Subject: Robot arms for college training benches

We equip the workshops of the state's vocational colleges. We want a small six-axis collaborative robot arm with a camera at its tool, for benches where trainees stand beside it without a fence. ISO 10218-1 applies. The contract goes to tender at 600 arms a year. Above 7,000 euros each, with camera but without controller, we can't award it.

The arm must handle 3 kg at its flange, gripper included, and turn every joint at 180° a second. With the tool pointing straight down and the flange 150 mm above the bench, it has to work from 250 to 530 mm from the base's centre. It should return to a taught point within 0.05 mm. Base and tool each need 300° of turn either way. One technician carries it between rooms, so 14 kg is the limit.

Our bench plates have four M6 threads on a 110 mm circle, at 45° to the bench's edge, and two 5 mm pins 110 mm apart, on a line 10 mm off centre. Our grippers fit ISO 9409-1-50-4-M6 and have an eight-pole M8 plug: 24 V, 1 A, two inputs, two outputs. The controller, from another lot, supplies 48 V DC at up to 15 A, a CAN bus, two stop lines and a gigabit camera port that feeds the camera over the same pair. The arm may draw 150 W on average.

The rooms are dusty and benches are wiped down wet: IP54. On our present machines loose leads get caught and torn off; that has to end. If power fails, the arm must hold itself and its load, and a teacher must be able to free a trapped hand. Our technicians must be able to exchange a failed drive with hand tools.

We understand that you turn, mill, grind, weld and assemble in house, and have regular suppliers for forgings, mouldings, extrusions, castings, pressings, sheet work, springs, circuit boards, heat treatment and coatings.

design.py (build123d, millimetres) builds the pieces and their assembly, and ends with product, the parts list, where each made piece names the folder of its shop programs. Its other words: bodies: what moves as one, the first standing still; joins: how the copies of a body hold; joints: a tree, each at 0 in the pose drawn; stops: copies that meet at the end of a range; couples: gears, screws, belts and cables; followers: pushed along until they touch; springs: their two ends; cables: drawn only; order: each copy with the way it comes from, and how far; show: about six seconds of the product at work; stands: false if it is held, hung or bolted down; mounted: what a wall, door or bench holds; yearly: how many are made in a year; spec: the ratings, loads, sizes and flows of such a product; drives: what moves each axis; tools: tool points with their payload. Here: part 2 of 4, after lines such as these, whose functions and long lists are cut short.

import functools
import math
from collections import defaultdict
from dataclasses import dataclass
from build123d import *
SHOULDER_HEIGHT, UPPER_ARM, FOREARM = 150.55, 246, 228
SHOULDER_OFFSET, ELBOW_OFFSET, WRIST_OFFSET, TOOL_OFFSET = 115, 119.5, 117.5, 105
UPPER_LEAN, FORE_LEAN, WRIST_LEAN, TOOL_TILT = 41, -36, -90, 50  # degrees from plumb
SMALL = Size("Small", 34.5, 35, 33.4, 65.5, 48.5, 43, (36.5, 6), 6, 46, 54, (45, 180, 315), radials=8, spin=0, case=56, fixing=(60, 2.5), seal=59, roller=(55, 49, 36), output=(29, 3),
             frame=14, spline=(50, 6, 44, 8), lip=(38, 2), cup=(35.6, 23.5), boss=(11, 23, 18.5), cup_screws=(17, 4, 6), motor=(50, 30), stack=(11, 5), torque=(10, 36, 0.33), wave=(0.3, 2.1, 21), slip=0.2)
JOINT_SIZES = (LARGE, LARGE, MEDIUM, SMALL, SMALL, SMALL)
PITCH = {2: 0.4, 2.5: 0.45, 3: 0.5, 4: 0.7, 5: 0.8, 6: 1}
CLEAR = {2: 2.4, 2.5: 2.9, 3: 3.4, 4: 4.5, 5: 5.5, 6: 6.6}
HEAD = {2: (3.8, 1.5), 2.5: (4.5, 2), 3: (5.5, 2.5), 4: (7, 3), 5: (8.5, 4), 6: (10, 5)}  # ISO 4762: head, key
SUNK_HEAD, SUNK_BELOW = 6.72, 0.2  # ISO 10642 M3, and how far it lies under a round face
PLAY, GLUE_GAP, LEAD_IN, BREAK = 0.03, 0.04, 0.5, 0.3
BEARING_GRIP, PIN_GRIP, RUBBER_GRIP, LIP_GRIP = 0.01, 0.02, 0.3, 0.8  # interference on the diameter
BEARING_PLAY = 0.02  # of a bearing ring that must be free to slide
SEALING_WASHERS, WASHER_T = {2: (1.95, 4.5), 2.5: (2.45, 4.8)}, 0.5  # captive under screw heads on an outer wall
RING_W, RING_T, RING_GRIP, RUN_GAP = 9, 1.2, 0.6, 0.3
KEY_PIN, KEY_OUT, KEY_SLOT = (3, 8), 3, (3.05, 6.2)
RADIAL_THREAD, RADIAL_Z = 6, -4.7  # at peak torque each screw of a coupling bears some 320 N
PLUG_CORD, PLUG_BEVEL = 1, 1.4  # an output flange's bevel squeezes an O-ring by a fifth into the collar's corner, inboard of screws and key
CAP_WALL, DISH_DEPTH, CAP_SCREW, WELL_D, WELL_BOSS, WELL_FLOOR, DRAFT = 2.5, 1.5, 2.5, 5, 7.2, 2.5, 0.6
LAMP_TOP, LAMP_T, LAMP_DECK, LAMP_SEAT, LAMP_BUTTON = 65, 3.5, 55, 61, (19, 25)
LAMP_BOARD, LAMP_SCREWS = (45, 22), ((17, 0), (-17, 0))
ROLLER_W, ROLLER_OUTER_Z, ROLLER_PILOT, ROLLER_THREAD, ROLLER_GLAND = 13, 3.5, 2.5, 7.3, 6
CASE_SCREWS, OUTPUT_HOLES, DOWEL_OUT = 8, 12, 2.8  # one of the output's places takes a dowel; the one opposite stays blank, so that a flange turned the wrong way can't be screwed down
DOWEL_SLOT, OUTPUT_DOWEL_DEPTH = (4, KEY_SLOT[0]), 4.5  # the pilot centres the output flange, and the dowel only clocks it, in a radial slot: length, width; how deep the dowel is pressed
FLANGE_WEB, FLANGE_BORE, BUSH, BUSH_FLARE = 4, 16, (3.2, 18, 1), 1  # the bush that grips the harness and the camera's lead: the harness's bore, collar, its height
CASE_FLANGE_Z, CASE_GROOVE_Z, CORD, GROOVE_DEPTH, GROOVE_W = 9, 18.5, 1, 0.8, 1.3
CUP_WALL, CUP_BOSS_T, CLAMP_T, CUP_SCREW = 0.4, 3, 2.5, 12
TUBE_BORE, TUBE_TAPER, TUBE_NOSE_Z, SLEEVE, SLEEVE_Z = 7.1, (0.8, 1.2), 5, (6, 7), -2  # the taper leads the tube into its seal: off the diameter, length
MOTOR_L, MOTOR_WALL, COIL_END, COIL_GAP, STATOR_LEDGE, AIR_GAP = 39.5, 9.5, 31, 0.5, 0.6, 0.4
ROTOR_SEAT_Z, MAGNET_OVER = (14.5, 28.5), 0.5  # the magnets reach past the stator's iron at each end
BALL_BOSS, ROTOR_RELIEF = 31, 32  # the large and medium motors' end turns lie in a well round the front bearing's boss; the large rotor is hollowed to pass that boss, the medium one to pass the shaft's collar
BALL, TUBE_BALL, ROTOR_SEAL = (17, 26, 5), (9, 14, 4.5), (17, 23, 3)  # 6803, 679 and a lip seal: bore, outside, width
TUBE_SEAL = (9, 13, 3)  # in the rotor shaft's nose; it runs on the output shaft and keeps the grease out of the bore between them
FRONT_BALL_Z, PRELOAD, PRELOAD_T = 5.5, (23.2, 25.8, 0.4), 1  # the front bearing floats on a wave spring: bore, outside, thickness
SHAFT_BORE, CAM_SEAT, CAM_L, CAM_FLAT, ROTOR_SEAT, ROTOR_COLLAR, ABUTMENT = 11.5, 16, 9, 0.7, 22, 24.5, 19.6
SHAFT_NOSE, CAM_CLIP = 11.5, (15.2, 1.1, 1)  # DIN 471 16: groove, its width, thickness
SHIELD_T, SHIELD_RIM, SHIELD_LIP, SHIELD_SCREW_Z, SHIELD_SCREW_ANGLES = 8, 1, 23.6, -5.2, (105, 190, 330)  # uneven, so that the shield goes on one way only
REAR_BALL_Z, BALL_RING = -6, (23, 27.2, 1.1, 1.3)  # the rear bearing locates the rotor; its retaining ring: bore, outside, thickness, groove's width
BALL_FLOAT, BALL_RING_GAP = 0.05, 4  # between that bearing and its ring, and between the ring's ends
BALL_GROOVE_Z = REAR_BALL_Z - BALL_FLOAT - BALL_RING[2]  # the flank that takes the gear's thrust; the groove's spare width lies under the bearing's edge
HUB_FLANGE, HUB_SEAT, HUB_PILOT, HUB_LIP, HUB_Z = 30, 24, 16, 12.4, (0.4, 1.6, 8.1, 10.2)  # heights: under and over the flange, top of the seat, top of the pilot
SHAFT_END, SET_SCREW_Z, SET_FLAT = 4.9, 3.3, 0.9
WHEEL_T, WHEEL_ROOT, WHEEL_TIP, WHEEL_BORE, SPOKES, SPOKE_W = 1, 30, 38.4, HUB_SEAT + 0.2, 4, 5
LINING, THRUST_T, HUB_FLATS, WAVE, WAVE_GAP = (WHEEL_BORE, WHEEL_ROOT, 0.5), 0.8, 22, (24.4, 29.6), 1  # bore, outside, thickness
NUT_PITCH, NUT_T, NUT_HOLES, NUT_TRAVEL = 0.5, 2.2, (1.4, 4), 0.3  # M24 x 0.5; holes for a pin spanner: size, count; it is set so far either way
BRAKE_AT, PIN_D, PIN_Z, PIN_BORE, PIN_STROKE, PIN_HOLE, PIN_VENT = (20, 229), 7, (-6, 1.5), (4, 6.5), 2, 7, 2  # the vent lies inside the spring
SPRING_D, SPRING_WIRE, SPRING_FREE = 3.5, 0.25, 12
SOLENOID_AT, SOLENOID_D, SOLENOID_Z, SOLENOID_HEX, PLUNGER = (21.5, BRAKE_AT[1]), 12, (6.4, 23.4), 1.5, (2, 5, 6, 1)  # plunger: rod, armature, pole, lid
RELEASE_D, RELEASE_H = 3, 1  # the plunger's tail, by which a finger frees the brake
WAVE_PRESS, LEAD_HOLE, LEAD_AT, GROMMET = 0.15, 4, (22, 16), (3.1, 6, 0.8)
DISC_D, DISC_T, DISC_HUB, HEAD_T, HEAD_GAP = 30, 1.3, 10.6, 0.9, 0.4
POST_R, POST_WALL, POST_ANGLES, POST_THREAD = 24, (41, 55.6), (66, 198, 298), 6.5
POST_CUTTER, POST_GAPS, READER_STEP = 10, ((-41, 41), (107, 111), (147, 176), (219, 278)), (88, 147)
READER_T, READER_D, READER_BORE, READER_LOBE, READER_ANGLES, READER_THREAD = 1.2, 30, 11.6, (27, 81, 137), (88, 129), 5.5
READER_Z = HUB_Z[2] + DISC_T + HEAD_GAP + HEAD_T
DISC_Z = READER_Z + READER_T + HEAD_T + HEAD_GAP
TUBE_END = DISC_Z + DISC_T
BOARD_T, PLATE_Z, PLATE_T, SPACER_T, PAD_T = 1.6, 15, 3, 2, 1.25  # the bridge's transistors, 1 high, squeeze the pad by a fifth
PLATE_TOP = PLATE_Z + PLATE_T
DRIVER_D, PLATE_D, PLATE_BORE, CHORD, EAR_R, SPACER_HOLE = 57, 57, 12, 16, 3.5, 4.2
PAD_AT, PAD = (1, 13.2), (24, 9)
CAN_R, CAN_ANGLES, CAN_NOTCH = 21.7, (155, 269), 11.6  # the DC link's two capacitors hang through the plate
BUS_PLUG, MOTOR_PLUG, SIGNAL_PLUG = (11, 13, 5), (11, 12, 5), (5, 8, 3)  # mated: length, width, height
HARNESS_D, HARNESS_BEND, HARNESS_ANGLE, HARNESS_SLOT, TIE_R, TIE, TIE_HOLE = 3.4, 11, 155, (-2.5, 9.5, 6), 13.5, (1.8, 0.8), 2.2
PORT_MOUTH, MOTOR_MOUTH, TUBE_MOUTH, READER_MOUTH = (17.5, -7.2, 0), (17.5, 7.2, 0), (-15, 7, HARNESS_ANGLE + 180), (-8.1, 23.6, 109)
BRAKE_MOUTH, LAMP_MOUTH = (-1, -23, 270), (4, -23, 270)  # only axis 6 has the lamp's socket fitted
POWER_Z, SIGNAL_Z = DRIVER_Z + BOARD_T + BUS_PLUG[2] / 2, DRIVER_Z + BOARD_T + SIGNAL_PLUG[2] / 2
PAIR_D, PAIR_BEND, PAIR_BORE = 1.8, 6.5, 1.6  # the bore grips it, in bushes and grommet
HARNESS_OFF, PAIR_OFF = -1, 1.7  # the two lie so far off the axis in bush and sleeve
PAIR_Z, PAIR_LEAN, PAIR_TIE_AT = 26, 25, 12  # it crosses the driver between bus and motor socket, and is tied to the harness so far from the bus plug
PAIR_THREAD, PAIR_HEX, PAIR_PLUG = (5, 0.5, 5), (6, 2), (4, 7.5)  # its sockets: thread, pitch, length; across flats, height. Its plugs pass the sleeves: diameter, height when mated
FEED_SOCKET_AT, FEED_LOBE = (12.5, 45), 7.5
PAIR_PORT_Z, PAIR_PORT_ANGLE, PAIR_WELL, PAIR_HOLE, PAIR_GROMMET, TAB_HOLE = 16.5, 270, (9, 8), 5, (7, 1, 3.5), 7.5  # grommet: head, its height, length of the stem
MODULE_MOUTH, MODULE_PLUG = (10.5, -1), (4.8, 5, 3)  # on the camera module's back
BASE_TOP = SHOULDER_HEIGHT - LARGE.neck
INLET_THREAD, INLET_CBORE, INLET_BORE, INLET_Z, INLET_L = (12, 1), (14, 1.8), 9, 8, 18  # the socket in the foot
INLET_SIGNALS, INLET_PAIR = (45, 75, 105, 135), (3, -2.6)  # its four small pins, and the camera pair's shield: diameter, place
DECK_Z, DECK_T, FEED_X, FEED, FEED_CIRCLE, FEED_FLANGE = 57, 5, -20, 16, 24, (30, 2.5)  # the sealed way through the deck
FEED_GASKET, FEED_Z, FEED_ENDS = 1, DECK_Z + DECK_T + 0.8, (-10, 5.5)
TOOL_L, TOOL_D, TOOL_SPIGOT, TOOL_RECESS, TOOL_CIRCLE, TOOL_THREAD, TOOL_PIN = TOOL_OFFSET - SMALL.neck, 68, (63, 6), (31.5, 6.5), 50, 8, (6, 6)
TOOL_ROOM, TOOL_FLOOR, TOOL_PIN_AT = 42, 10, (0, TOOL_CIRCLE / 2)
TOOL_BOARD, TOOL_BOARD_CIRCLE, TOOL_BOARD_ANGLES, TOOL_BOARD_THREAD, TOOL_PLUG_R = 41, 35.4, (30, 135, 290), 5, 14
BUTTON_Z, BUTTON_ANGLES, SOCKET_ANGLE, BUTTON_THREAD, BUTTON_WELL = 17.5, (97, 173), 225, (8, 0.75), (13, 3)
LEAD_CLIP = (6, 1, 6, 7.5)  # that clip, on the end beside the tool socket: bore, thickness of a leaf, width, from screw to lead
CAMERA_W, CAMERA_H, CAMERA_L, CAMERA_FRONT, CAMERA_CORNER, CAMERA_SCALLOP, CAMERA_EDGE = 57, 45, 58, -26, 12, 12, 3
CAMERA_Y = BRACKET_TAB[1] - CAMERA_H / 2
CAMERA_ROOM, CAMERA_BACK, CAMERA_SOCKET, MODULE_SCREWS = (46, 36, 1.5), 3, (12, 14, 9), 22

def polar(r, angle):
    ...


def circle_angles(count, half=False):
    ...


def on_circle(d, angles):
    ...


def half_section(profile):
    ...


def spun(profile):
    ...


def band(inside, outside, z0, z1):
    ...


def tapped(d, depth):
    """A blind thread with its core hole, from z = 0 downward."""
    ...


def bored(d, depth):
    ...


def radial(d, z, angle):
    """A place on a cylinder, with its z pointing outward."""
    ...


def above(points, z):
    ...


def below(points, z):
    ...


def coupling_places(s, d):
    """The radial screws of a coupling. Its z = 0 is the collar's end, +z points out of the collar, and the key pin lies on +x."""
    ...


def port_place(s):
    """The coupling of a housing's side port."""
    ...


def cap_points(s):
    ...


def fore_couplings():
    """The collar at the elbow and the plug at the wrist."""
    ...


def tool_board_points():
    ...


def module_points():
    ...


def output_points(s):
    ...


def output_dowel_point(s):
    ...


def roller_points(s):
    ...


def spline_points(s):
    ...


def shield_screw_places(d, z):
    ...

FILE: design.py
def end_shield_profile(s):
    (room, wall), rim, spigot = POST_WALL, s.case - 0.4, s.motor[0] + GLUE_GAP - PLAY
    seat, floor = BALL[1] + BEARING_PLAY, REAR_BALL_Z + BALL[2]
    step = [(rim, 0, BREAK), (wall, 0)] if rim > wall else []
    return [(SHIELD_LIP, floor), (seat, floor), (seat, -SHIELD_T, 0.2), (spigot, -SHIELD_T, LEAD_IN), (spigot, -SHIELD_RIM), (rim, -SHIELD_RIM), *step, (wall, PLATE_Z), (room, PLATE_Z, LEAD_IN), (room, 0), (SHIELD_LIP, 0)]


def post_points():
    return on_circle(2 * POST_R, POST_ANGLES)


def reader_points():
    return on_circle(2 * POST_R, READER_ANGLES)


def lead_point(s):
    """The motor's lead rises from a coil, and through the end shield."""
    return polar(max(LEAD_AT[0], s.motor[1] / 2 + 2), LEAD_AT[1])


def wall_cuts():
    """From angle to angle, and the height that is left."""
    return [(*READER_STEP, READER_Z), *((*gap, 0) for gap in POST_GAPS)]


@functools.cache
def make_end_shield(s):
    with BuildPart() as shield:
        revolve(half_section(end_shield_profile(s)), Axis.Z)
        revolve(half_section(band(BALL[1], BALL_RING[1], BALL_GROOVE_Z, BALL_GROOVE_Z + BALL_RING[3])), Axis.Z, mode=Mode.SUBTRACT)
        for start, end, z in wall_cuts():
            with BuildSketch(Plane.XY.offset(z)):
                SlotArc(Edge.make_circle(POST_R, start_angle=start, end_angle=end), POST_CUTTER)
            extrude(amount=PLATE_Z, mode=Mode.SUBTRACT)
        with Locations(*above(post_points(), PLATE_Z)):
            add(tapped(3, POST_THREAD), mode=Mode.SUBTRACT)
        with Locations(*above(reader_points(), READER_Z)):
            add(tapped(2, READER_THREAD), mode=Mode.SUBTRACT)
        with Locations(lead_point(s)):
            Hole(LEAD_HOLE / 2)
        with Locations(polar(*BRAKE_AT)):
            add([bored(PIN_D, PIN_HOLE - 0.6), bored(PIN_D - 0.2, PIN_HOLE)], mode=Mode.SUBTRACT)
            Hole(PIN_VENT / 2)
        with Locations(*shield_screw_places(s.motor[0], 0)):
            add(tapped(3, RADIAL_THREAD + 0.5), mode=Mode.SUBTRACT)
    return shield.part


TUBE_SEAL_Z = TUBE_SEAL[2] - SHAFT_NOSE


def rotor_shaft_profile():
    """z = 0 is the back of the circular spline."""
    journal, front, rear, end = BALL[0] + BEARING_GRIP, FRONT_BALL_Z + BALL[2], MOTOR_L + REAR_BALL_Z, MOTOR_L + SHAFT_END
    cam, seat, hub, (rotor_z, seat_end) = CAM_SEAT - PLAY, ROTOR_SEAT - GLUE_GAP, BALL[0] - PLAY, ROTOR_SEAT_Z
    return [(SHAFT_BORE, TUBE_SEAL_Z), (TUBE_SEAL[1], TUBE_SEAL_Z), (TUBE_SEAL[1], -SHAFT_NOSE, BREAK),
            (cam, -SHAFT_NOSE, BREAK), (cam, 0), (journal, 0, 0.2), (journal, front), (ABUTMENT, front), (ABUTMENT, rotor_z - 2, LEAD_IN), (ROTOR_COLLAR, rotor_z - 2), (ROTOR_COLLAR, rotor_z),
            (seat, rotor_z), (seat, seat_end, LEAD_IN), (ABUTMENT, seat_end, LEAD_IN), (ABUTMENT, rear), (journal, rear), (journal, rear + BALL[2]), (hub, rear + BALL[2] + 0.3), (hub, end, BREAK), (SHAFT_BORE, end)]


def shaft_flats():
    """Distance from the axis, and from z to z: for the wave generator and for the set screw."""
    return (CAM_SEAT / 2 - CAM_FLAT, -SHAFT_NOSE, 0), (BALL[0] / 2 - SET_FLAT, MOTOR_L + HUB_Z[0], MOTOR_L + SHAFT_END)


@functools.cache
def make_rotor_shaft():
    with BuildPart() as shaft:
        revolve(half_section(rotor_shaft_profile()), Axis.Z)
        revolve(half_section(band(CAM_CLIP[0], CAM_SEAT + 1, -CAM_L - CAM_CLIP[1], -CAM_L)), Axis.Z, mode=Mode.SUBTRACT)
        for x, z0, z1 in shaft_flats():
            with Locations((x, 0, z0)):
                Box(2, CAM_SEAT, z1 - z0, align=(Align.MIN, Align.CENTER, Align.MIN), mode=Mode.SUBTRACT)
    return shaft.part


def output_shaft_profile(s):
    """Its flange clamps the flexspline; its tube carries the output's angle, and the harness, through the rotor's seal to the cap end, where it is free to slide in its bearing."""
    face, end, (taper, length) = ROLLER_W + CUP_BOSS_T, s.shield_z + TUBE_END, TUBE_TAPER
    nose, clamp, tube = s.boss[0] - BEARING_PLAY, s.cup_screws[0] + HEAD[s.cup_screws[1]][0] + 1, TUBE_BALL[0] - BEARING_PLAY
    return [(TUBE_BORE, TUBE_NOSE_Z, BREAK), (nose, TUBE_NOSE_Z, BREAK), (nose, face), (clamp, face), (clamp, face + CLAMP_T), (tube, face + CLAMP_T, BREAK), (tube, end - length), (tube - taper, end), (TUBE_BORE, end, BREAK)]


def boss_points(s):
    return on_circle(s.cup_screws[0], circle_angles(s.cup_screws[2], half=True))


def boss_dowel_points(s):
    return on_circle(s.boss[2], circle_angles(2))


@functools.cache
def make_output_shaft(s):
    with BuildPart() as shaft:
        revolve(half_section(output_shaft_profile(s)), Axis.Z)
        with Locations(*boss_points(s)):
            Hole(CLEAR[s.cup_screws[1]] / 2)
    return shaft.part


WHEEL_Z = HUB_Z[1] + LINING[2]
THRUST_Z = WHEEL_Z + WHEEL_T + LINING[2]
WAVE_Z = THRUST_Z + THRUST_T
NUT_Z = WAVE_Z + WAVE_GAP
HUB_THREAD_Z, HUB_FLATS_Z = NUT_Z - NUT_TRAVEL - 0.1, THRUST_Z - 0.3  # the washer can follow the linings' wear
TUBE_BALL_Z = HUB_Z[3] - TUBE_BALL[2]


def brake_hub_profile():
    (under, over, shoulder, top), foot = HUB_Z, REAR_BALL_Z + BALL[2]
    seat, pilot = TUBE_BALL[1] - BEARING_GRIP, HUB_PILOT - GLUE_GAP
    return [(BALL[0], foot, BREAK), (ABUTMENT + 0.2, foot), (ABUTMENT + 0.2, under), (HUB_FLANGE, under), (HUB_FLANGE, over), (HUB_SEAT, over), (HUB_SEAT, shoulder, BREAK), (pilot, shoulder), (pilot, top, BREAK),
            (seat, top, BREAK), (seat, TUBE_BALL_Z), (HUB_LIP, TUBE_BALL_Z), (HUB_LIP, SHAFT_END + 0.2), (BALL[0], SHAFT_END + 0.2)]


@functools.cache
def make_brake_hub():
    with BuildPart() as hub:
        revolve(half_section(brake_hub_profile()), Axis.Z)
        with Locations(*[Rot(0, 0, a) * Pos(0, HUB_FLATS / 2, HUB_FLATS_Z) for a in circle_angles(2)]):
            Box(HUB_SEAT, 2, HUB_Z[3], align=(Align.CENTER, Align.MIN, Align.MIN), mode=Mode.SUBTRACT)
        with Locations(radial(HUB_SEAT, SET_SCREW_Z, 0)):
            add(bored(3, 5), mode=Mode.SUBTRACT)
    return hub.part


@functools.cache
def make_thrust_washer():
    """The hub's flats turn it, so that nothing slips on wave washer or nut."""
    with BuildPart() as washer:
        with BuildSketch():
            Circle(WHEEL_ROOT / 2)
        extrude(amount=THRUST_T)
        with BuildSketch():
            Circle(WHEEL_BORE / 2)
            Rectangle(WHEEL_ROOT, HUB_FLATS + 0.2, mode=Mode.INTERSECT)
        extrude(amount=THRUST_T, mode=Mode.SUBTRACT)
    return washer.part


def brake_nut_profile(bore=HUB_SEAT):
    """Its bore is chamfered to just past the thread's root."""
    lead = (HUB_SEAT - bore) / 2 + 0.1
    return [(bore, 0, lead), (HUB_FLANGE, 0, 0.2), (HUB_FLANGE, NUT_T, 0.2), (bore, NUT_T, lead)]


def spanner_points():
    return on_circle((HUB_SEAT + HUB_FLANGE) / 2, circle_angles(NUT_HOLES[1]))


@functools.cache
def make_brake_nut():
    with BuildPart() as nut:
        revolve(half_section(brake_nut_profile()), Axis.Z)
        with Locations(*spanner_points()):
            Hole(NUT_HOLES[0] / 2)
    return nut.part


@functools.cache
def make_brake_wheel():
    with BuildPart() as wheel:
        with BuildSketch() as sketch:
            with PolarLocations(WHEEL_TIP / 2, SPOKES, BRAKE_AT[1] + 180 / SPOKES):
                Rectangle(2 * SPOKE_W, SPOKE_W)
            Circle(WHEEL_TIP / 2, mode=Mode.INTERSECT)
            Circle(WHEEL_ROOT / 2)
            fillet(sketch.vertices().filter_by(lambda v: abs(v.Y) > 0.01), 1)
            Circle(WHEEL_BORE / 2, mode=Mode.SUBTRACT)
        extrude(amount=WHEEL_T)
    return wheel.part


def brake_pin_profile():
    (foot, top), (bore, depth), stem = PIN_Z, PIN_BORE, PIN_D - PLAY
    return [(0, foot + depth), (bore, foot + depth), (bore, foot), (stem, foot, BREAK), (stem, top, BREAK), (0, top)]


@functools.cache
def make_brake_pin():
    with BuildPart() as pin:
        revolve(half_section(brake_pin_profile()), Axis.Z)
    return pin.part


SPRING_L = PIN_HOLE + PIN_Z[0] + PIN_BORE[1]


@functools.cache
def make_brake_spring():
    with BuildPart() as spring:
        revolve(half_section(band(SPRING_D - 2 * SPRING_WIRE, SPRING_D, 0, SPRING_L)), Axis.Z)
    return spring.part


def d_shape(d):
    """A disc, cut along a chord to let the leads come up."""
    with BuildSketch() as sketch:
        Circle(d / 2)
        with Locations((CHORD, 0)):
            Rectangle(d, d, align=(Align.MIN, Align.CENTER), mode=Mode.SUBTRACT)
    return sketch.sketch


def ear_points(s):
    return on_circle(s.cap_circle, [a - s.spin for a in s.cap_angles])


@functools.cache
def make_board_plate(s):
    """Leads the driver's heat into the end shield's posts, and carries the solenoid and the cap."""
    with BuildPart() as plate:
        with BuildSketch():
            add(d_shape(PLATE_D))
            for angle in s.cap_angles:
                with Locations(Rot(0, 0, angle - s.spin) * Pos((s.cap_circle / 2 + CHORD) / 2, 0)):
                    SlotCenterToCenter(s.cap_circle / 2 - CHORD, 2 * EAR_R)
            with Locations(polar(*SOLENOID_AT)):
                Circle(SOLENOID_D / 2 + 2.5)
            with Locations(*[Rot(0, 0, angle) * Pos(CAN_R + CAN_NOTCH / 2, 0) for angle in CAN_ANGLES]):
                RectangleRounded(2 * CAN_NOTCH, CAN_NOTCH, 1, mode=Mode.SUBTRACT)
            Circle(PLATE_BORE / 2, mode=Mode.SUBTRACT)
        extrude(amount=PLATE_T)
        for points, d in ((post_points(), CLEAR[3]), (ear_points(s), CAP_SCREW), ([polar(*SOLENOID_AT)], SOLENOID_D)):
            with Locations(*points):
                Hole(d / 2)
    return plate.part


TIE_PLACE = Rot(0, 0, HARNESS_ANGLE) * Pos(TIE_R, 0, 0)

@functools.cache
def make_driver_board():
    start, end, width = HARNESS_SLOT
    with BuildPart() as board:
        with BuildSketch():
            add(d_shape(DRIVER_D))
            with Locations(*cap_points(SMALL)):
                Circle(WELL_BOSS / 2 + 0.7, mode=Mode.SUBTRACT)
            with Locations(Rot(0, 0, SOLENOID_AT[1])):
                SlotCenterPoint((DRIVER_D / 2, 0), (SOLENOID_AT[0], 0), SOLENOID_D + 1, mode=Mode.SUBTRACT)
            with Locations(polar((start + end) / 2, HARNESS_ANGLE)):
                SlotOverall(end - start, width, rotation=HARNESS_ANGLE, mode=Mode.SUBTRACT)
            with Locations(*[TIE_PLACE * Pos(0, side * (HARNESS_D + TIE[1]) / 2) for side in (1, -1)]):
                Circle(TIE_HOLE / 2, mode=Mode.SUBTRACT)
            with Locations(*post_points()):
                Circle(SPACER_HOLE / 2, mode=Mode.SUBTRACT)
        extrude(amount=BOARD_T)
    return board.part


@functools.cache
def make_encoder_board():
    """A ring between the two code discs, with a lobe that is screwed to the end shield's two lower posts."""
    r, start, end = READER_LOBE
    with BuildPart() as board:
        with BuildSketch():
            with BuildLine():
                rim = CenterArc((0, 0), r, start, end - start)
                Polyline(rim @ 1, (0, 0), rim @ 0)
            make_face()
            Circle(READER_D / 2)
            Circle(READER_BORE / 2, mode=Mode.SUBTRACT)
            with Locations(*reader_points()):
                Circle(1.1, mode=Mode.SUBTRACT)
        extrude(amount=READER_T)
    return board.part


@functools.cache
def make_tool_board():
    with BuildPart() as board:
        with BuildSketch():
            Circle(TOOL_BOARD / 2)
            with Locations(*tool_board_points()):
                Circle(1.1, mode=Mode.SUBTRACT)
        extrude(amount=BOARD_T)
    return board.part


@functools.cache
def make_light_board():
    with BuildPart() as board:
        with BuildSketch():
            Circle(LAMP_BOARD[0] / 2)
            Circle(LAMP_BOARD[1] / 2, mode=Mode.SUBTRACT)
            with Locations(*LAMP_SCREWS):
                Circle(1.2, mode=Mode.SUBTRACT)
        extrude(amount=BOARD_T)
    return board.part


def turned(profile):
    with BuildPart() as part:
        revolve(half_section(profile), Axis.Z)
    return part.part


def with_socket(profile, key, top, depth):
    with BuildPart() as screw:
        revolve(half_section(profile), Axis.Z)
        with BuildSketch(Plane.XY.offset(top)):
            RegularPolygon(key / 2, 6, major_radius=False)
        extrude(amount=-depth, mode=Mode.SUBTRACT)
    return screw.part


@functools.cache
def make_cap_screw(d, length):
    head, key = HEAD[d]
    return with_socket([(0, -length), (d, -length, 0.12 * d), (d, 0), (head, 0), (head, d, 0.1 * d), (0, d)], key, d, 0.55 * d)


@functools.cache
def make_sunk_screw(length):
    return with_socket([(0, -length), (3, -length, 0.3), (3, (3 - SUNK_HEAD) / 2), (SUNK_HEAD, 0), (0, 0)], 2, 0, 1.3)


@functools.cache
def make_set_screw():
    return with_socket([(0, -4), (3, -4, 0.36), (3, 0), (0, 0)], 1.5, 0, 1.5)


@functools.cache
def make_tapping_screw():
    return turned([(0, -6.5), (2.2, -6.5, 0.5), (2.2, 0), (4, 0), (4, 1.6, 0.6), (0, 1.6)])


@functools.cache
def make_dowel(d, length):
    return turned([(0, 0), (d, 0, 0.1 * d), (d, length, 0.1 * d), (0, length)])


def o_ring_bore(pilot):
    """An O-ring in the groove of a pilot on the gear case."""
    return round(pilot - 2 * GROOVE_DEPTH - 0.2, 1)


def face_ring_bore(s):
    """The O-ring behind the crossed-roller bearing lies against the wall of its recess."""
    return s.roller[2] + ROLLER_GLAND - 2 * CORD


@functools.cache
def make_o_ring(bore, cord):
    with BuildPart() as ring:
        Torus((bore + cord) / 2, cord / 2)
    return ring.part


@functools.cache
def make_washer(bore, outside, thickness):
    return turned(band(bore, outside, 0, thickness))


@functools.cache
def make_wave_washer(bore, outside, thickness, gap):
    """Three waves, drawn a little higher than the gap in which they press."""
    wave = (gap - thickness) / 2 + WAVE_PRESS
    rims = [Edge.make_spline([Vector(*polar(d / 2, a), wave * (1 + math.cos(math.radians(3 * a))) - WAVE_PRESS) for a in circle_angles(24)], periodic=True) for d in (bore, outside)]
    with BuildPart() as washer:
        add(Solid.extrude(Face.make_surface_from_curves(*rims), (0, 0, thickness)))
    return washer.part


def sleeve_length(s):
    return s.shield_z + PLATE_Z - SLEEVE_Z


@functools.cache
def make_cable_sleeve(s):
    """Lines the hollow shaft, so that harness and camera lead twist on polyamide."""
    return turned(band(*SLEEVE, SLEEVE_Z, SLEEVE_Z + sleeve_length(s)))


@functools.cache
def make_grommet():
    """Lines the end shield's hole for the motor lead."""
    (bore, flange, height), stem = GROMMET, LEAD_HOLE + RUBBER_GRIP
    return turned([(bore, -SHIELD_T), (stem, -SHIELD_T, 0.2), (stem, 0), (flange, 0), (flange, height, BREAK), (bore, height)])


@functools.cache
def make_blanking_plug():
    """Shuts a screw hole in the light ring."""
    stem, head = WELL_D + RUBBER_GRIP, WELL_D + 1.2
    return turned([(0, -3), (stem, -3, LEAD_IN), (stem, 0), (head, 0), (head, 0.5, BREAK), (0, 0.5)])


@functools.cache
def make_spacer():
    """Its knurled shank is pressed into the driver board."""
    shank = SPACER_HOLE + 0.05
    return turned([(3.2, 0), (6, 0), (6, SPACER_T), (shank, SPACER_T), (shank, SPACER_T + BOARD_T, 0.2), (3.2, SPACER_T + BOARD_T)])


@functools.cache
def make_harness_bush():
    """Slit, so that it goes round the harness and the camera's lead; the output flange's bore squeezes it shut."""
    (bore, collar, height), stem, top = BUSH, FLANGE_BORE + RUBBER_GRIP, FLANGE_WEB - 0.2
    with BuildPart() as bush:
        revolve(half_section([(0, -height), (collar, -height, BREAK), (collar, 0), (stem, 0), (stem, top, LEAD_IN), (0, top)]), Axis.Z)
        for x, d in ((HARNESS_OFF, bore), (PAIR_OFF, PAIR_BORE)):
            with Locations((x, 0)):
                add(spun([(0, -height), (d + 2 * BUSH_FLARE, -height), (d, BUSH_FLARE - height), (d, top - BUSH_FLARE), (d + 2 * BUSH_FLARE, top), (0, top)]), mode=Mode.SUBTRACT)
    return bush.part


@functools.cache
def make_pair_grommet():
    """Slit; it seals the camera's lead in the flange's wall, and lets it slide. z = 0 bears on the floor of the well."""
    (head, height, length), stem = PAIR_GROMMET, PAIR_HOLE + RUBBER_GRIP
    return turned([(PAIR_BORE, -length, BREAK), (stem, -length, LEAD_IN), (stem, 0), (head, 0), (head, height, BREAK), (PAIR_BORE, height, BREAK)])


@functools.cache
def make_pair_tie():
    """Drawn tight round the harness, which runs along x, and the camera's lead below it: here the lead's twist ends."""
    (width, t), apart = TIE, PAIR_OFF - HARNESS_OFF
    with BuildPart() as tie:
        for wall, mode in ((t, Mode.ADD), (0, Mode.SUBTRACT)):
            with BuildSketch(Plane.YZ):
                with BuildLine():
                    for z, d in ((0, BUSH[0]), (-apart, PAIR_BORE)):
                        CenterArc((0, z), d / 2 + wall, 0, 360)
                make_hull()
            extrude(amount=width / 2, both=True, mode=mode)
        with Locations((0, -BUSH[0] / 2 - t - 1, 0)):
            Box(3, 2.5, 3)
    return tie.part


@functools.cache
def make_pair_plug():
    """A sealed panel socket with the keyed plug of the camera's lead in it; z = 0 bears on the wall."""
    (d, _, length), (flats, height), (body, top) = PAIR_THREAD, PAIR_HEX, PAIR_PLUG
    with BuildPart() as plug:
        revolve(half_section([(0, -length), (d, -length, BREAK), (d, 0), (body, 0), (body, top, LEAD_IN), (0, top)]), Axis.Z)
        with BuildSketch():
            RegularPolygon(flats / 2, 6, major_radius=False)
        extrude(amount=height)
    return plug.part


@functools.cache
def make_cable_tie():
    """Round the harness, which runs along x, and through two holes of the driver; z = 0 is the board's underside."""
    (width, t), top = TIE, BOARD_T + (BUS_PLUG[2] + HARNESS_D) / 2
    with BuildPart() as tie:
        with BuildSketch(Plane.YZ):
            with Locations((0, top / 2)):
                RectangleRounded(HARNESS_D + 2 * t, top + 2 * t, 1.5 * t)
                RectangleRounded(HARNESS_D, top, t / 2, mode=Mode.SUBTRACT)
        extrude(amount=width / 2, both=True)
        with Locations((0, HARNESS_D / 2 + t + 1, top - 2)):
            Box(3, 2.5, 3)
    return tie.part


@functools.cache
def make_lead_clip():
    """Two leaves round the gripper's lead, which runs along x; z = 0 bears on the end of the bracket's tab."""
    bore, leaf, width, reach = LEAD_CLIP
    with BuildPart() as clip:
        with BuildSketch(Plane.YZ):
            with Locations((-reach, bore / 2 + leaf)):
                Circle(bore / 2 + leaf)
            with Locations((-reach, 0)):
                Rectangle(reach + 2.8, 2 * leaf, align=(Align.MIN, Align.MIN))
            with Locations((-reach, bore / 2 + leaf)):
                Circle(bore / 2, mode=Mode.SUBTRACT)
        extrude(amount=width / 2, both=True)
        with Locations((0, 0, 2 * leaf)):
            Hole(CLEAR[3] / 2, 2 * leaf)
    return clip.part


@functools.cache
def make_ball_ring(size, outer):
    """The inner ring carries the belt of balls, which runs in the outer ring's groove."""
    bore, outside, width = size
    split, race, middle = bore + 0.32 * (outside - bore), 0.12 * (outside - bore), width / 2
    gap, belt = split + 0.5, race + 0.2
    if outer:
        return turned([(gap, 0), (outside, 0, 0.25), (outside, width, 0.25), (gap, width), (gap, middle + race), (gap + 2 * race, middle), (gap, middle - race)])
    return turned([(bore, 0, 0.25), (split, 0), (split, middle - belt), (split + 2 * belt, middle), (split, middle + belt), (split, width), (bore, width, 0.25)])


@functools.cache
def make_lip_seal(bore, outside, width):
    """A rubber-cased channel, open toward +z, whose lip presses on the shaft."""
    k = min(1, (outside - bore) / 6)
    return turned([(outside + RUBBER_GRIP, 0), (outside + RUBBER_GRIP, width, BREAK), (outside - 1.6 * k, width), (outside - 1.6 * k, 1), (bore + 2.6 * k, 1), (bore + 1.2 * k, width - 0.6), (bore - LIP_GRIP * k, width - 1.2), (bore + k, 0)])


RACE_Z, RACE = (ROLLER_OUTER_Z + ROLLER_W) / 2, 2.4


@functools.cache
def make_roller_outer(s):
    d, gap = s.roller[0], s.roller[2] + 1
    with BuildPart() as ring:
        revolve(half_section([(gap, ROLLER_OUTER_Z), (d, ROLLER_OUTER_Z, BREAK), (d, ROLLER_W, BREAK), (gap, ROLLER_W), (gap, RACE_Z + RACE), (gap + 2 * RACE, RACE_Z), (gap, RACE_Z - RACE)]), Axis.Z)
        with Locations(*roller_points(s)):
            Hole(CLEAR[3] / 2)
    return ring.part


@functools.cache
def make_roller_inner(s):
    """The inner ring, with the belt of rollers that runs in the outer ring's vee."""
    d, bore, belt = s.roller[2], s.boss[0], RACE + 0.45
    with BuildPart() as ring:
        revolve(half_section([(bore, -ROLLER_PILOT, BREAK), (d, -ROLLER_PILOT, BREAK), (d, RACE_Z - belt), (d + 2 * belt, RACE_Z), (d, RACE_Z + belt), (d, ROLLER_W), (bore, ROLLER_W, BREAK)]), Axis.Z)
        with Locations(*below(output_points(s), -ROLLER_PILOT)):
            add(bored(s.output[1], ROLLER_THREAD + 1), mode=Mode.SUBTRACT)
        with Locations(*below([output_dowel_point(s)], -ROLLER_PILOT)):
            add(bored(KEY_PIN[0] - PIN_GRIP, OUTPUT_DOWEL_DEPTH), mode=Mode.SUBTRACT)
        with Locations(*above(boss_points(s), ROLLER_W)):
            add(bored(s.cup_screws[1], ROLLER_THREAD + 1), mode=Mode.SUBTRACT)
        with Locations(*above(boss_dowel_points(s), ROLLER_W)):
            add(bored(KEY_PIN[0] - PIN_GRIP, KEY_PIN[1] - DOWEL_OUT), mode=Mode.SUBTRACT)
    return ring.part


def roller_threads(s):
    front = [(s.output[1], p, -ROLLER_PILOT, 1) for p in output_points(s)]
    back = [(s.cup_screws[1], p, ROLLER_W, -1) for p in boss_points(s)]
    return [thread(False, d, PITCH[d], (*p, z), (*p, z + way * (ROLLER_THREAD + 1))) for d, p, z, way in front + back]


@functools.cache
def make_circular_spline(s):
    (d, width, *_), (lip, length), bore = s.spline, s.lip, s.cup[0] + 0.1
    with BuildPart() as spline:
        revolve(half_section([(bore, -width - length), (lip, -width - length, BREAK), (lip, -width), (d, -width, 0.1), (d, 0, BREAK), (bore, 0)]), Axis.Z)
        with Locations(*spline_points(s)):
            Hole(CLEAR[3] / 2)
    return spline.part


@functools.cache
def make_flexspline(s):
    (d, length), (bore, boss, _), floor = s.cup, s.boss, 1.2
    with BuildPart() as cup:
        revolve(half_section([(bore, 0), (boss, 0), (boss, floor), (d, floor, 1), (d, length), (d - 2 * CUP_WALL, length), (d - 2 * CUP_WALL, floor + CUP_WALL, 0.8), (boss, floor + CUP_WALL), (boss, CUP_BOSS_T), (bore, CUP_BOSS_T)]), Axis.Z)
        with Locations(*boss_points(s)):
            Hole(CLEAR[s.cup_screws[1]] / 2)
        with Locations(*boss_dowel_points(s)):
            Hole((KEY_PIN[0] + 0.01) / 2)
    return cup.part


@functools.cache
def make_wave_generator(s):
    """The cam in its flexible bearing, with a D-shaped bore."""
    d, width = s.cup[0] - 2 * CUP_WALL - 0.1, s.spline[1]
    balls, hub = d - 8, CAM_SEAT + 5
    with BuildPart() as cam:
        revolve(half_section([(0, -CAM_L), (hub, -CAM_L), (hub, -width), (balls, -width), (balls, 1.2 - width), (d - 2, 1.2 - width), (d - 2, -width), (d, -width, BREAK), (d, -0.2), (d - 2, -0.2), (d - 2, -1.4), (balls, -1.4), (balls, 0), (0, 0)]), Axis.Z)
        with BuildSketch():
            Circle(CAM_SEAT / 2)
            with Locations((shaft_flats()[0][0] + PLAY, 0)):
                Rectangle(2, CAM_SEAT, align=(Align.MIN, Align.CENTER), mode=Mode.SUBTRACT)
        extrude(amount=-CAM_L, mode=Mode.SUBTRACT)
    return cam.part


@functools.cache
def make_stator(s):
    """A stack with twelve potted coils."""
    d, bore, (length, end_turns) = s.motor[0], s.motor[1] + 2 * AIR_GAP, s.stack
    with BuildPart() as stator:
        revolve(half_section(band(bore, d, 0, length)), Axis.Z)
        with BuildSketch(Plane.XY.offset(-end_turns)):
            with PolarLocations(0, 12, LEAD_AT[1] + s.spin):
                near, far = bore / 2 + 1, d / 2 - 2
                Polygon(*[(x, side * (x * math.tan(math.radians(15)) - 0.5)) for x, side in ((near, -1), (far, -1), (far, 1), (near, 1))], align=None)
        extrude(amount=length + 2 * end_turns)
    return stator.part


@functools.cache
def make_magnet_rotor(s):
    """A steel yoke with ten magnets; z = 0 bears on the shaft's collar."""
    d, front = s.motor[1], s.stator_z - MAGNET_OVER - ROTOR_SEAT_Z[0]
    with BuildPart() as rotor:
        with BuildSketch(Plane.XY.offset(front)):
            Circle(d / 2)
            with PolarLocations(d / 2, 10):
                Rectangle(4, 1.2, mode=Mode.SUBTRACT)
            Circle(ROTOR_SEAT / 2, mode=Mode.SUBTRACT)
        extrude(amount=s.stack[0] + 2 * MAGNET_OVER)
        if front < 0:
            relief = ROTOR_RELIEF if ROTOR_SEAT_Z[0] + front < MOTOR_WALL else ROTOR_COLLAR + 1
            revolve(half_section(band(0, relief, front, 0)), Axis.Z, mode=Mode.SUBTRACT)
    return rotor.part


@functools.cache
def make_circlip(size):
    groove, _, thickness = size
    with BuildPart() as clip:
        with BuildSketch():
            with Locations((-0.5, 0)):
                Circle(0.61 * groove)
            with Locations(*[(groove / 2 + 1.6, side * 3) for side in (1, -1)]):
                Circle(1.9)
                Circle(0.8, mode=Mode.SUBTRACT)
            Circle(groove / 2, mode=Mode.SUBTRACT)
            Rectangle(groove, 2, align=(Align.MIN, Align.CENTER), mode=Mode.SUBTRACT)
        extrude(amount=thickness)
    return clip.part


@functools.cache
def make_retaining_ring():
    bore, outside, thickness, _ = BALL_RING
    with BuildPart() as ring:
        with BuildSketch():
            Circle(outside / 2)
            Circle(bore / 2, mode=Mode.SUBTRACT)
            Rectangle(outside, BALL_RING_GAP, align=(Align.MIN, Align.CENTER), mode=Mode.SUBTRACT)
        extrude(amount=thickness)
    return ring.part


@functools.cache
def make_solenoid():
    """Its hexagon seats on the board plate, which leaves the brake pin 0.6 under the wheel."""
    (face, top), (rod, armature, pole, lid) = SOLENOID_Z, PLUNGER
    with BuildPart() as solenoid:
        with BuildSketch(Plane.XY.offset(PLATE_TOP)):
            RegularPolygon(SOLENOID_D / 2 + 0.5, 6, major_radius=False)
            Circle(armature, mode=Mode.SUBTRACT)
        extrude(amount=SOLENOID_HEX)
        revolve(half_section([(rod + 0.1, face), (SOLENOID_D, face, 0.6), (SOLENOID_D, top, BREAK), (RELEASE_D + 0.1, top), (RELEASE_D + 0.1, top - lid),
                              (armature + 0.1, top - lid), (armature + 0.1, face + pole), (rod + 0.1, face + pole)]), Axis.Z)
    return solenoid.part


@functools.cache
def make_plunger():
    """Drawn with power on: the armature lies on the pole, and the rod holds the brake pin under the wheel. With the cap off, a finger on the tail does the same."""
    (face, top), (rod, armature, pole, lid) = SOLENOID_Z, PLUNGER
    back, tail = top - lid - PIN_STROKE, top + RELEASE_H
    return turned([(0, PIN_Z[1]), (rod, PIN_Z[1]), (rod, face + pole), (armature, face + pole), (armature, back), (RELEASE_D, back), (RELEASE_D, tail, BREAK), (0, tail)])


@functools.cache
def make_motor_track():
    """A code disc, bonded on the brake hub's pilot against its shoulder."""
    return turned(band(HUB_PILOT, DISC_D, HUB_Z[2], HUB_Z[2] + DISC_T))


@functools.cache
def make_output_track():
    """A code disc whose hub reaches down through the board; it is bonded on the output shaft with a feeler gauge over the read head, and lets go when warmed."""
    under, bore = HUB_Z[3] + HEAD_GAP, TUBE_BALL[0] - BEARING_PLAY + PLAY
    return turned([(bore, under, BREAK), (DISC_HUB, under), (DISC_HUB, DISC_Z), (DISC_D, DISC_Z), (DISC_D, TUBE_END), (bore, TUBE_END)])


@functools.cache
def make_plug(size):
    """A socket with its keyed, latched plug in it; the lead leaves at the origin, toward +x."""
    length, width, height = size
    with BuildPart() as plug:
        with Locations((-length, 0, 0)):
            Box(0.7 * length, width, height, align=(Align.MIN, Align.CENTER, Align.MIN))
        with Locations((-length, 0, 0.1 * height)):
            Box(length, width - 1.4, 0.7 * height, align=(Align.MIN, Align.CENTER, Align.MIN))
            Box(0.9 * length, width / 4, 0.9 * height, align=(Align.MIN, Align.CENTER, Align.MIN))
    return plug.part


@functools.cache
def make_upright_plug(size):
    length, width, height = size
    with BuildPart() as plug:
        Box(height, width, 0.7 * length, align=(Align.CENTER, Align.CENTER, Align.MIN))
        Box(0.7 * height, width - 1.4, length, align=(Align.CENTER, Align.CENTER, Align.MIN))
    return plug.part


@functools.cache
def make_heat_pad():
    with BuildPart() as pad:
        with BuildSketch():
            RectangleRounded(*PAD, 1)
        extrude(amount=PAD_T)
    return pad.part


@functools.cache
def make_inlet():
    """A push-pull socket, flush in the foot; z = 0 bears in its counterbore."""
    d, flange, height = INLET_THREAD[0], INLET_CBORE[0] - 0.2, INLET_CBORE[1] - 0.4
    with BuildPart() as inlet:
        revolve(half_section([(0, -INLET_L), (d, -INLET_L, LEAD_IN), (d, 0), (flange, 0), (flange, height, BREAK), (INLET_BORE, height, BREAK), (INLET_BORE, -7), (0, -7)]), Axis.Z)
        with Locations(*above(on_circle(4, circle_angles(2)), -7)):
            Cylinder(0.65, 8)
        with Locations(*above(on_circle(5.5, INLET_SIGNALS), -7)):
            Cylinder(0.25, 8)
        with Locations((0, INLET_PAIR[1], -7)):
            add(spun(band(INLET_PAIR[0] - 0.4, INLET_PAIR[0], 0, 4.5)))
            with GridLocations(1, 1, 2, 1):
                Cylinder(0.2, 8)
        with Locations((0, 0, height)):
            Box(1.5, flange, 1.4, mode=Mode.SUBTRACT)
    return inlet.part


@functools.cache
def make_feed_through():
    """Potted in a flange on the base's deck, with a lobe for the socket of the camera's lead; z = 0 bears on the gasket."""
    (flange, t), (under, top) = FEED_FLANGE, FEED_ENDS
    with BuildPart() as feed:
        revolve(half_section([(0, under), (FEED, under, LEAD_IN), (FEED, 0), (flange, 0), (flange, t), (FEED, t), (FEED, top), (0, top)]), Axis.Z)
        with BuildSketch():
            SlotCenterPoint((0, 0), polar(*FEED_SOCKET_AT), FEED_LOBE)
            with Locations(Rot(0, 0, FEED_SOCKET_AT[1])):
                Rectangle(2 * flange, flange, align=(Align.MAX, Align.CENTER), mode=Mode.SUBTRACT)
        extrude(amount=top)
        with Locations((*polar(*FEED_SOCKET_AT), top)):
            Hole(PAIR_THREAD[0] / 2, PAIR_THREAD[2] + 0.2)
        with Locations(*on_circle(FEED_CIRCLE, circle_angles(4))):
            Hole(CLEAR[3] / 2)
    return feed.part


@functools.cache
def make_inlet_gasket():
    with BuildPart() as gasket:
        revolve(half_section(band(FEED, FEED_FLANGE[0], 0, FEED_GASKET)), Axis.Z)
        with Locations(*on_circle(FEED_CIRCLE, circle_angles(4))):
            Hole(1.5)
    return gasket.part


BUTTON_L = (TOOL_D - TOOL_ROOM) / 2 - BUTTON_WELL[1] - 0.5


@functools.cache
def make_button():
    d, head = BUTTON_THREAD[0], BUTTON_WELL[0] - 1
    return turned([(0, -BUTTON_L), (d, -BUTTON_L, BREAK), (d, 0), (head, 0), (head, 3, 0.7), (d + 0.6, 3), (d + 0.6, 2.2), (d, 2.2), (d, 3.2, BREAK), (0, 3.2)])


@functools.cache
def make_socket(d, head, height, length, hexagon=None):
    """A round eight-pole panel socket that screws in. hexagon: at its foot, across flats and high."""
    with BuildPart() as socket:
        revolve(half_section([(0, -length), (d, -length, BREAK), (d, 0), (head, 0), (head, height, 0.8), (d, height), (d, height - 1.5), (0, height - 1.5)]), Axis.Z)
        with Locations(*above(on_circle(0.55 * d, circle_angles(8)), height - 1.5)):
            Hole(0.4, 3)
        if hexagon:
            with BuildSketch():
                RegularPolygon(hexagon[0] / 2, 6, major_radius=False, rotation=30)
            extrude(amount=hexagon[1])
    return socket.part


LAMP_BUTTON_L = 16


@functools.cache
def make_lamp_button():
    d, head = LAMP_BUTTON[0] - 0.2, LAMP_BUTTON[1]
    return turned([(0, -LAMP_BUTTON_L), (d, -LAMP_BUTTON_L, LEAD_IN), (d, 0), (head, 0), (head, 1, 0.6), (0, 1)])


@functools.cache
def make_lamp_nut():
    with BuildPart() as nut:
        with BuildSketch():
            RegularPolygon(11, 6, major_radius=False)
            Circle(LAMP_BUTTON[0] / 2 - 0.1, mode=Mode.SUBTRACT)
        extrude(amount=3)
    return nut.part


MODULE_Z = (4, 25, 41, CAMERA_L - CAMERA_BACK)


@functools.cache
def make_camera_module():
    """Lens, sensor stack, two posts, and the socket with the plug of its lead."""
    front, mount, back, foot = MODULE_Z
    with BuildPart() as module:
        with BuildSketch(Plane.XY.offset(mount)):
            RectangleRounded(29, 29, 3)
        extrude(amount=back - mount)
        revolve(half_section([(0, front + 2), (16, front + 3), (18, front), (22, front), (22, mount - 5), (18, mount - 5), (18, mount), (0, mount)]), Axis.Z)
        with Locations(*above(module_points(), back)):
            Cylinder(2.25, foot - back, align=(Align.CENTER, Align.CENTER, Align.MIN))
        with Locations((*MODULE_MOUTH, back)):
            Box(*MODULE_PLUG, align=(Align.CENTER, Align.MAX, Align.MIN))
        with Locations(*above(module_points(), foot)):
            Hole(1, 7)
    return module.part


# ================================================================ where everything stands
def frame(origin, x, z):
    return Location(Plane(origin, x_dir=x, z_dir=z))


def lean(angle):
    return Vector(math.sin(math.radians(angle)), 0, math.cos(math.radians(angle)))


BACK, UP = Vector(0, 1, 0), Vector(0, 0, 1)
AT_1 = UP * SHOULDER_HEIGHT
AT_2 = AT_1 - BACK * SHOULDER_OFFSET
AT_3 = AT_2 + lean(UPPER_LEAN) * UPPER_ARM
AT_4 = AT_3 + BACK * ELBOW_OFFSET + lean(FORE_LEAN) * FOREARM
AT_5 = AT_4 - BACK * WRIST_OFFSET
AT_6 = AT_5 + lean(WRIST_LEAN) * WRIST_OFFSET
TOOL_UP = lean(WRIST_LEAN + 90) * math.cos(math.radians(TOOL_TILT)) + BACK * math.sin(math.radians(TOOL_TILT))
HOUSINGS = (frame(AT_1, -BACK, UP), frame(AT_2, lean(UPPER_LEAN), -BACK), frame(AT_3, -lean(UPPER_LEAN), -BACK), frame(AT_4, -lean(FORE_LEAN), BACK), frame(AT_5, BACK, -lean(WRIST_LEAN)), frame(AT_6, -lean(WRIST_LEAN), TOOL_UP))
UPPER, FORE = frame(AT_2, -BACK, lean(UPPER_LEAN)), frame(AT_3 + BACK * ELBOW_OFFSET, BACK, lean(FORE_LEAN))
TOOL = HOUSINGS[5] * Pos(0, 0, -TOOL_OFFSET)
CAMERA = TOOL * Pos(0, CAMERA_Y, CAMERA_FRONT)
PORTS = [place * port_place(s) for place, s in zip(HOUSINGS, JOINT_SIZES)]
OUTPUTS = (Pos(0, 0, BASE_TOP), PORTS[0], FORE * fore_couplings()[0], PORTS[4], PORTS[5], TOOL * Pos(0, 0, TOOL_L))
MOUTHS = [place * Pos(0, 0, -s.neck) for place, s in zip(HOUSINGS, JOINT_SIZES)]
REARS = [place * Pos(0, 0, s.shield_z) * Rot(0, 0, s.spin) for place, s in zip(MOUTHS, JOINT_SIZES)]

LINKS = ("base", "shoulder", "upper arm", "forearm", "wrist 1", "wrist 2", "flange")
AXES = [f"axis {k + 1}" for k in range(6)]
HOUSED_ON = [LINKS[k] for k in (1, 2, 2, 3, 4, 5)]  # the first two housings turn about their own outputs
OUTPUT_ON = [LINKS[k] for k in (0, 1, 3, 4, 5, 6)]

PLACES, BODIES = defaultdict(list), {link: [] for link in LINKS}
JOINS, DRIVES, COUPLES, BRAKE_JOINTS, STOPS, FOLLOWERS, SPRINGS = [], [], [], [], [], [], []


def xyz(v):
    return [round(c, 6) for c in v]


def way(place, direction=(0, 0, 1)):
    return xyz((place * Pos(*direction)).position - place.position)


def thread(male, d, pitch, start, end):
    return {"male": male, "d": d, "pitch": pitch, "from": xyz(start), "to": xyz(end)}


def port_bends(s):
    """The harness between side port and driver: radius of its bend at the port, the way it climbs beside the motor case, and radius of its bend into the plug."""
    (x, y, _), r = PORT_MOUTH, s.case / 2 + HARNESS_D / 2 + 0.3
    radius, swing = math.sqrt(r**2 - y**2) - x, math.radians(s.spin) + math.asin(y / r)
    return s.port + 2 - r, Vector(0, 1.3 * r * swing / (s.shield_z + POWER_Z - radius - s.neck), 1).normalized(), radius


def port_side(k):
    """The side of the harness on which the camera's lead passes a side port."""
    return Vector(way(HOUSINGS[k], port_bends(JOINT_SIZES[k])[1].cross(Vector(1, 0, 0))))


def pair_tie_place(k):
    """On the harness's bend into the bus plug, with x along it and z away from the camera's lead."""
    (x, y, _), radius = PORT_MOUTH, port_bends(JOINT_SIZES[k])[2]
    return REARS[k] * Pos(x, y, POWER_Z - radius) * Rot(0, math.degrees(PAIR_TIE_AT / radius), 0) * Pos(0, 0, radius) * Rot(90, 0, 0)


# Each bush is turned so that the camera's lead lies on its +x
BUSH_SIDES = ((1, 0, 0), port_side(0), way(FORE, BACK), port_side(4), port_side(5), way(TOOL, -BACK))
BUSHES = [frame(mouth.position, side, way(mouth)) for mouth, side in zip(MOUTHS, BUSH_SIDES)]


def copy_of(piece, body, place):
    """Notes one more copy of a piece, and gives its name."""
    PLACES[piece].append(place)
    BODIES.setdefault(body, []).append(name := f"{piece}-{len(PLACES[piece])}")
    return name


def step(names, place=None, side=1, travel=140, **more):
    """A step of the order: the copies come along the z of a place."""
    names = [names] if isinstance(names, str) else list(names)
    return {"put": names, **({"from": way(place, (0, 0, side)), "travel": travel} if place else {}), **more}


def group(name, steps):
    return {"group": name, "steps": steps}


def screw_name(d, length):
    return f"Screw M{d}x{length}"


def screws(d, length, body, place, spots, travel=140):
    """A step that drives a set of parallel cap screws."""
    return step([copy_of(screw_name(d, length), body, place * spot) for spot in spots], place * spots[0], travel=travel)

def sealed_screws(d, length, body, place, spots, travel=140):
    """Steps that push sealing washers onto their screws, and drive these through an outer wall."""
    steps = []
    for spot in spots:
        JOINS.append([washer := copy_of(f"Sealing washer M{d}", body, place * spot), screw := copy_of(screw_name(d, length), body, place * spot * Pos(0, 0, WASHER_T)), "press"])
        steps += [group(name := screw.lower(), [step(screw), step(washer, place * spot, -1, 15)]), step(f"@{name}", place * spot, travel=travel)]
    return steps


def radial_screws(body, places):
    return [step(copy_of("Sunk screw M3x8", body, p * Pos(0, 0, -SUNK_BELOW)), p, travel=25) for p in places]


def key_pin(s, body, coupling, host):
    place = coupling * radial(s.plug, -RING_W / 2, 0)
    JOINS.append([pin := copy_of("Key pin", body, place * Pos(0, 0, KEY_OUT - KEY_PIN[1])), host, "press"])
    return step(pin, place, travel=20)


def dowels(body, place, points, z, host):
    """Presses pins into a piece, and gives their names."""
    pins = [copy_of("Key pin", body, place * spot) for spot in above(points, z)]
    JOINS.extend([pin, host, "press"] for pin in pins)
    return pins


def couple(name, s, body, coupling, side=1):
    """The O-ring, the next joint or link, its radial screws, and the elastic ring over them."""
    return [step(copy_of(f"{s.name} coupling O-ring", body, coupling * Pos(0, 0, 0.4 * PLUG_CORD - RING_W)), coupling, side, 40), step(name, coupling, side, 40),
            *radial_screws(body, [coupling * p for p in coupling_places(s, s.collar)]),
            step(copy_of(f"{s.name} seam ring", body, coupling), in_place="opened")]  # a closed ring waits, stretched, on the neighbouring link, and is slid home; a large one is laid round and buttoned


def plug_place(mouth, z):
    return Pos(mouth[0], mouth[1], z) * Rot(0, 0, mouth[2])


def soldered(board, body, place, plugs):
    """Steps that put sockets on a board."""
    steps = [step(board)]
    for piece, spot in plugs:
        JOINS.append([name := copy_of(piece, body, place * spot), board, "solder"])
        steps.append(step(name, place * spot, travel=20))
    return steps


DRIVER_PLUGS = (("Bus plug", PORT_MOUTH), ("Bus plug", TUBE_MOUTH), ("Motor plug", MOTOR_MOUTH), ("Brake plug", BRAKE_MOUTH), ("Signal plug", READER_MOUTH))
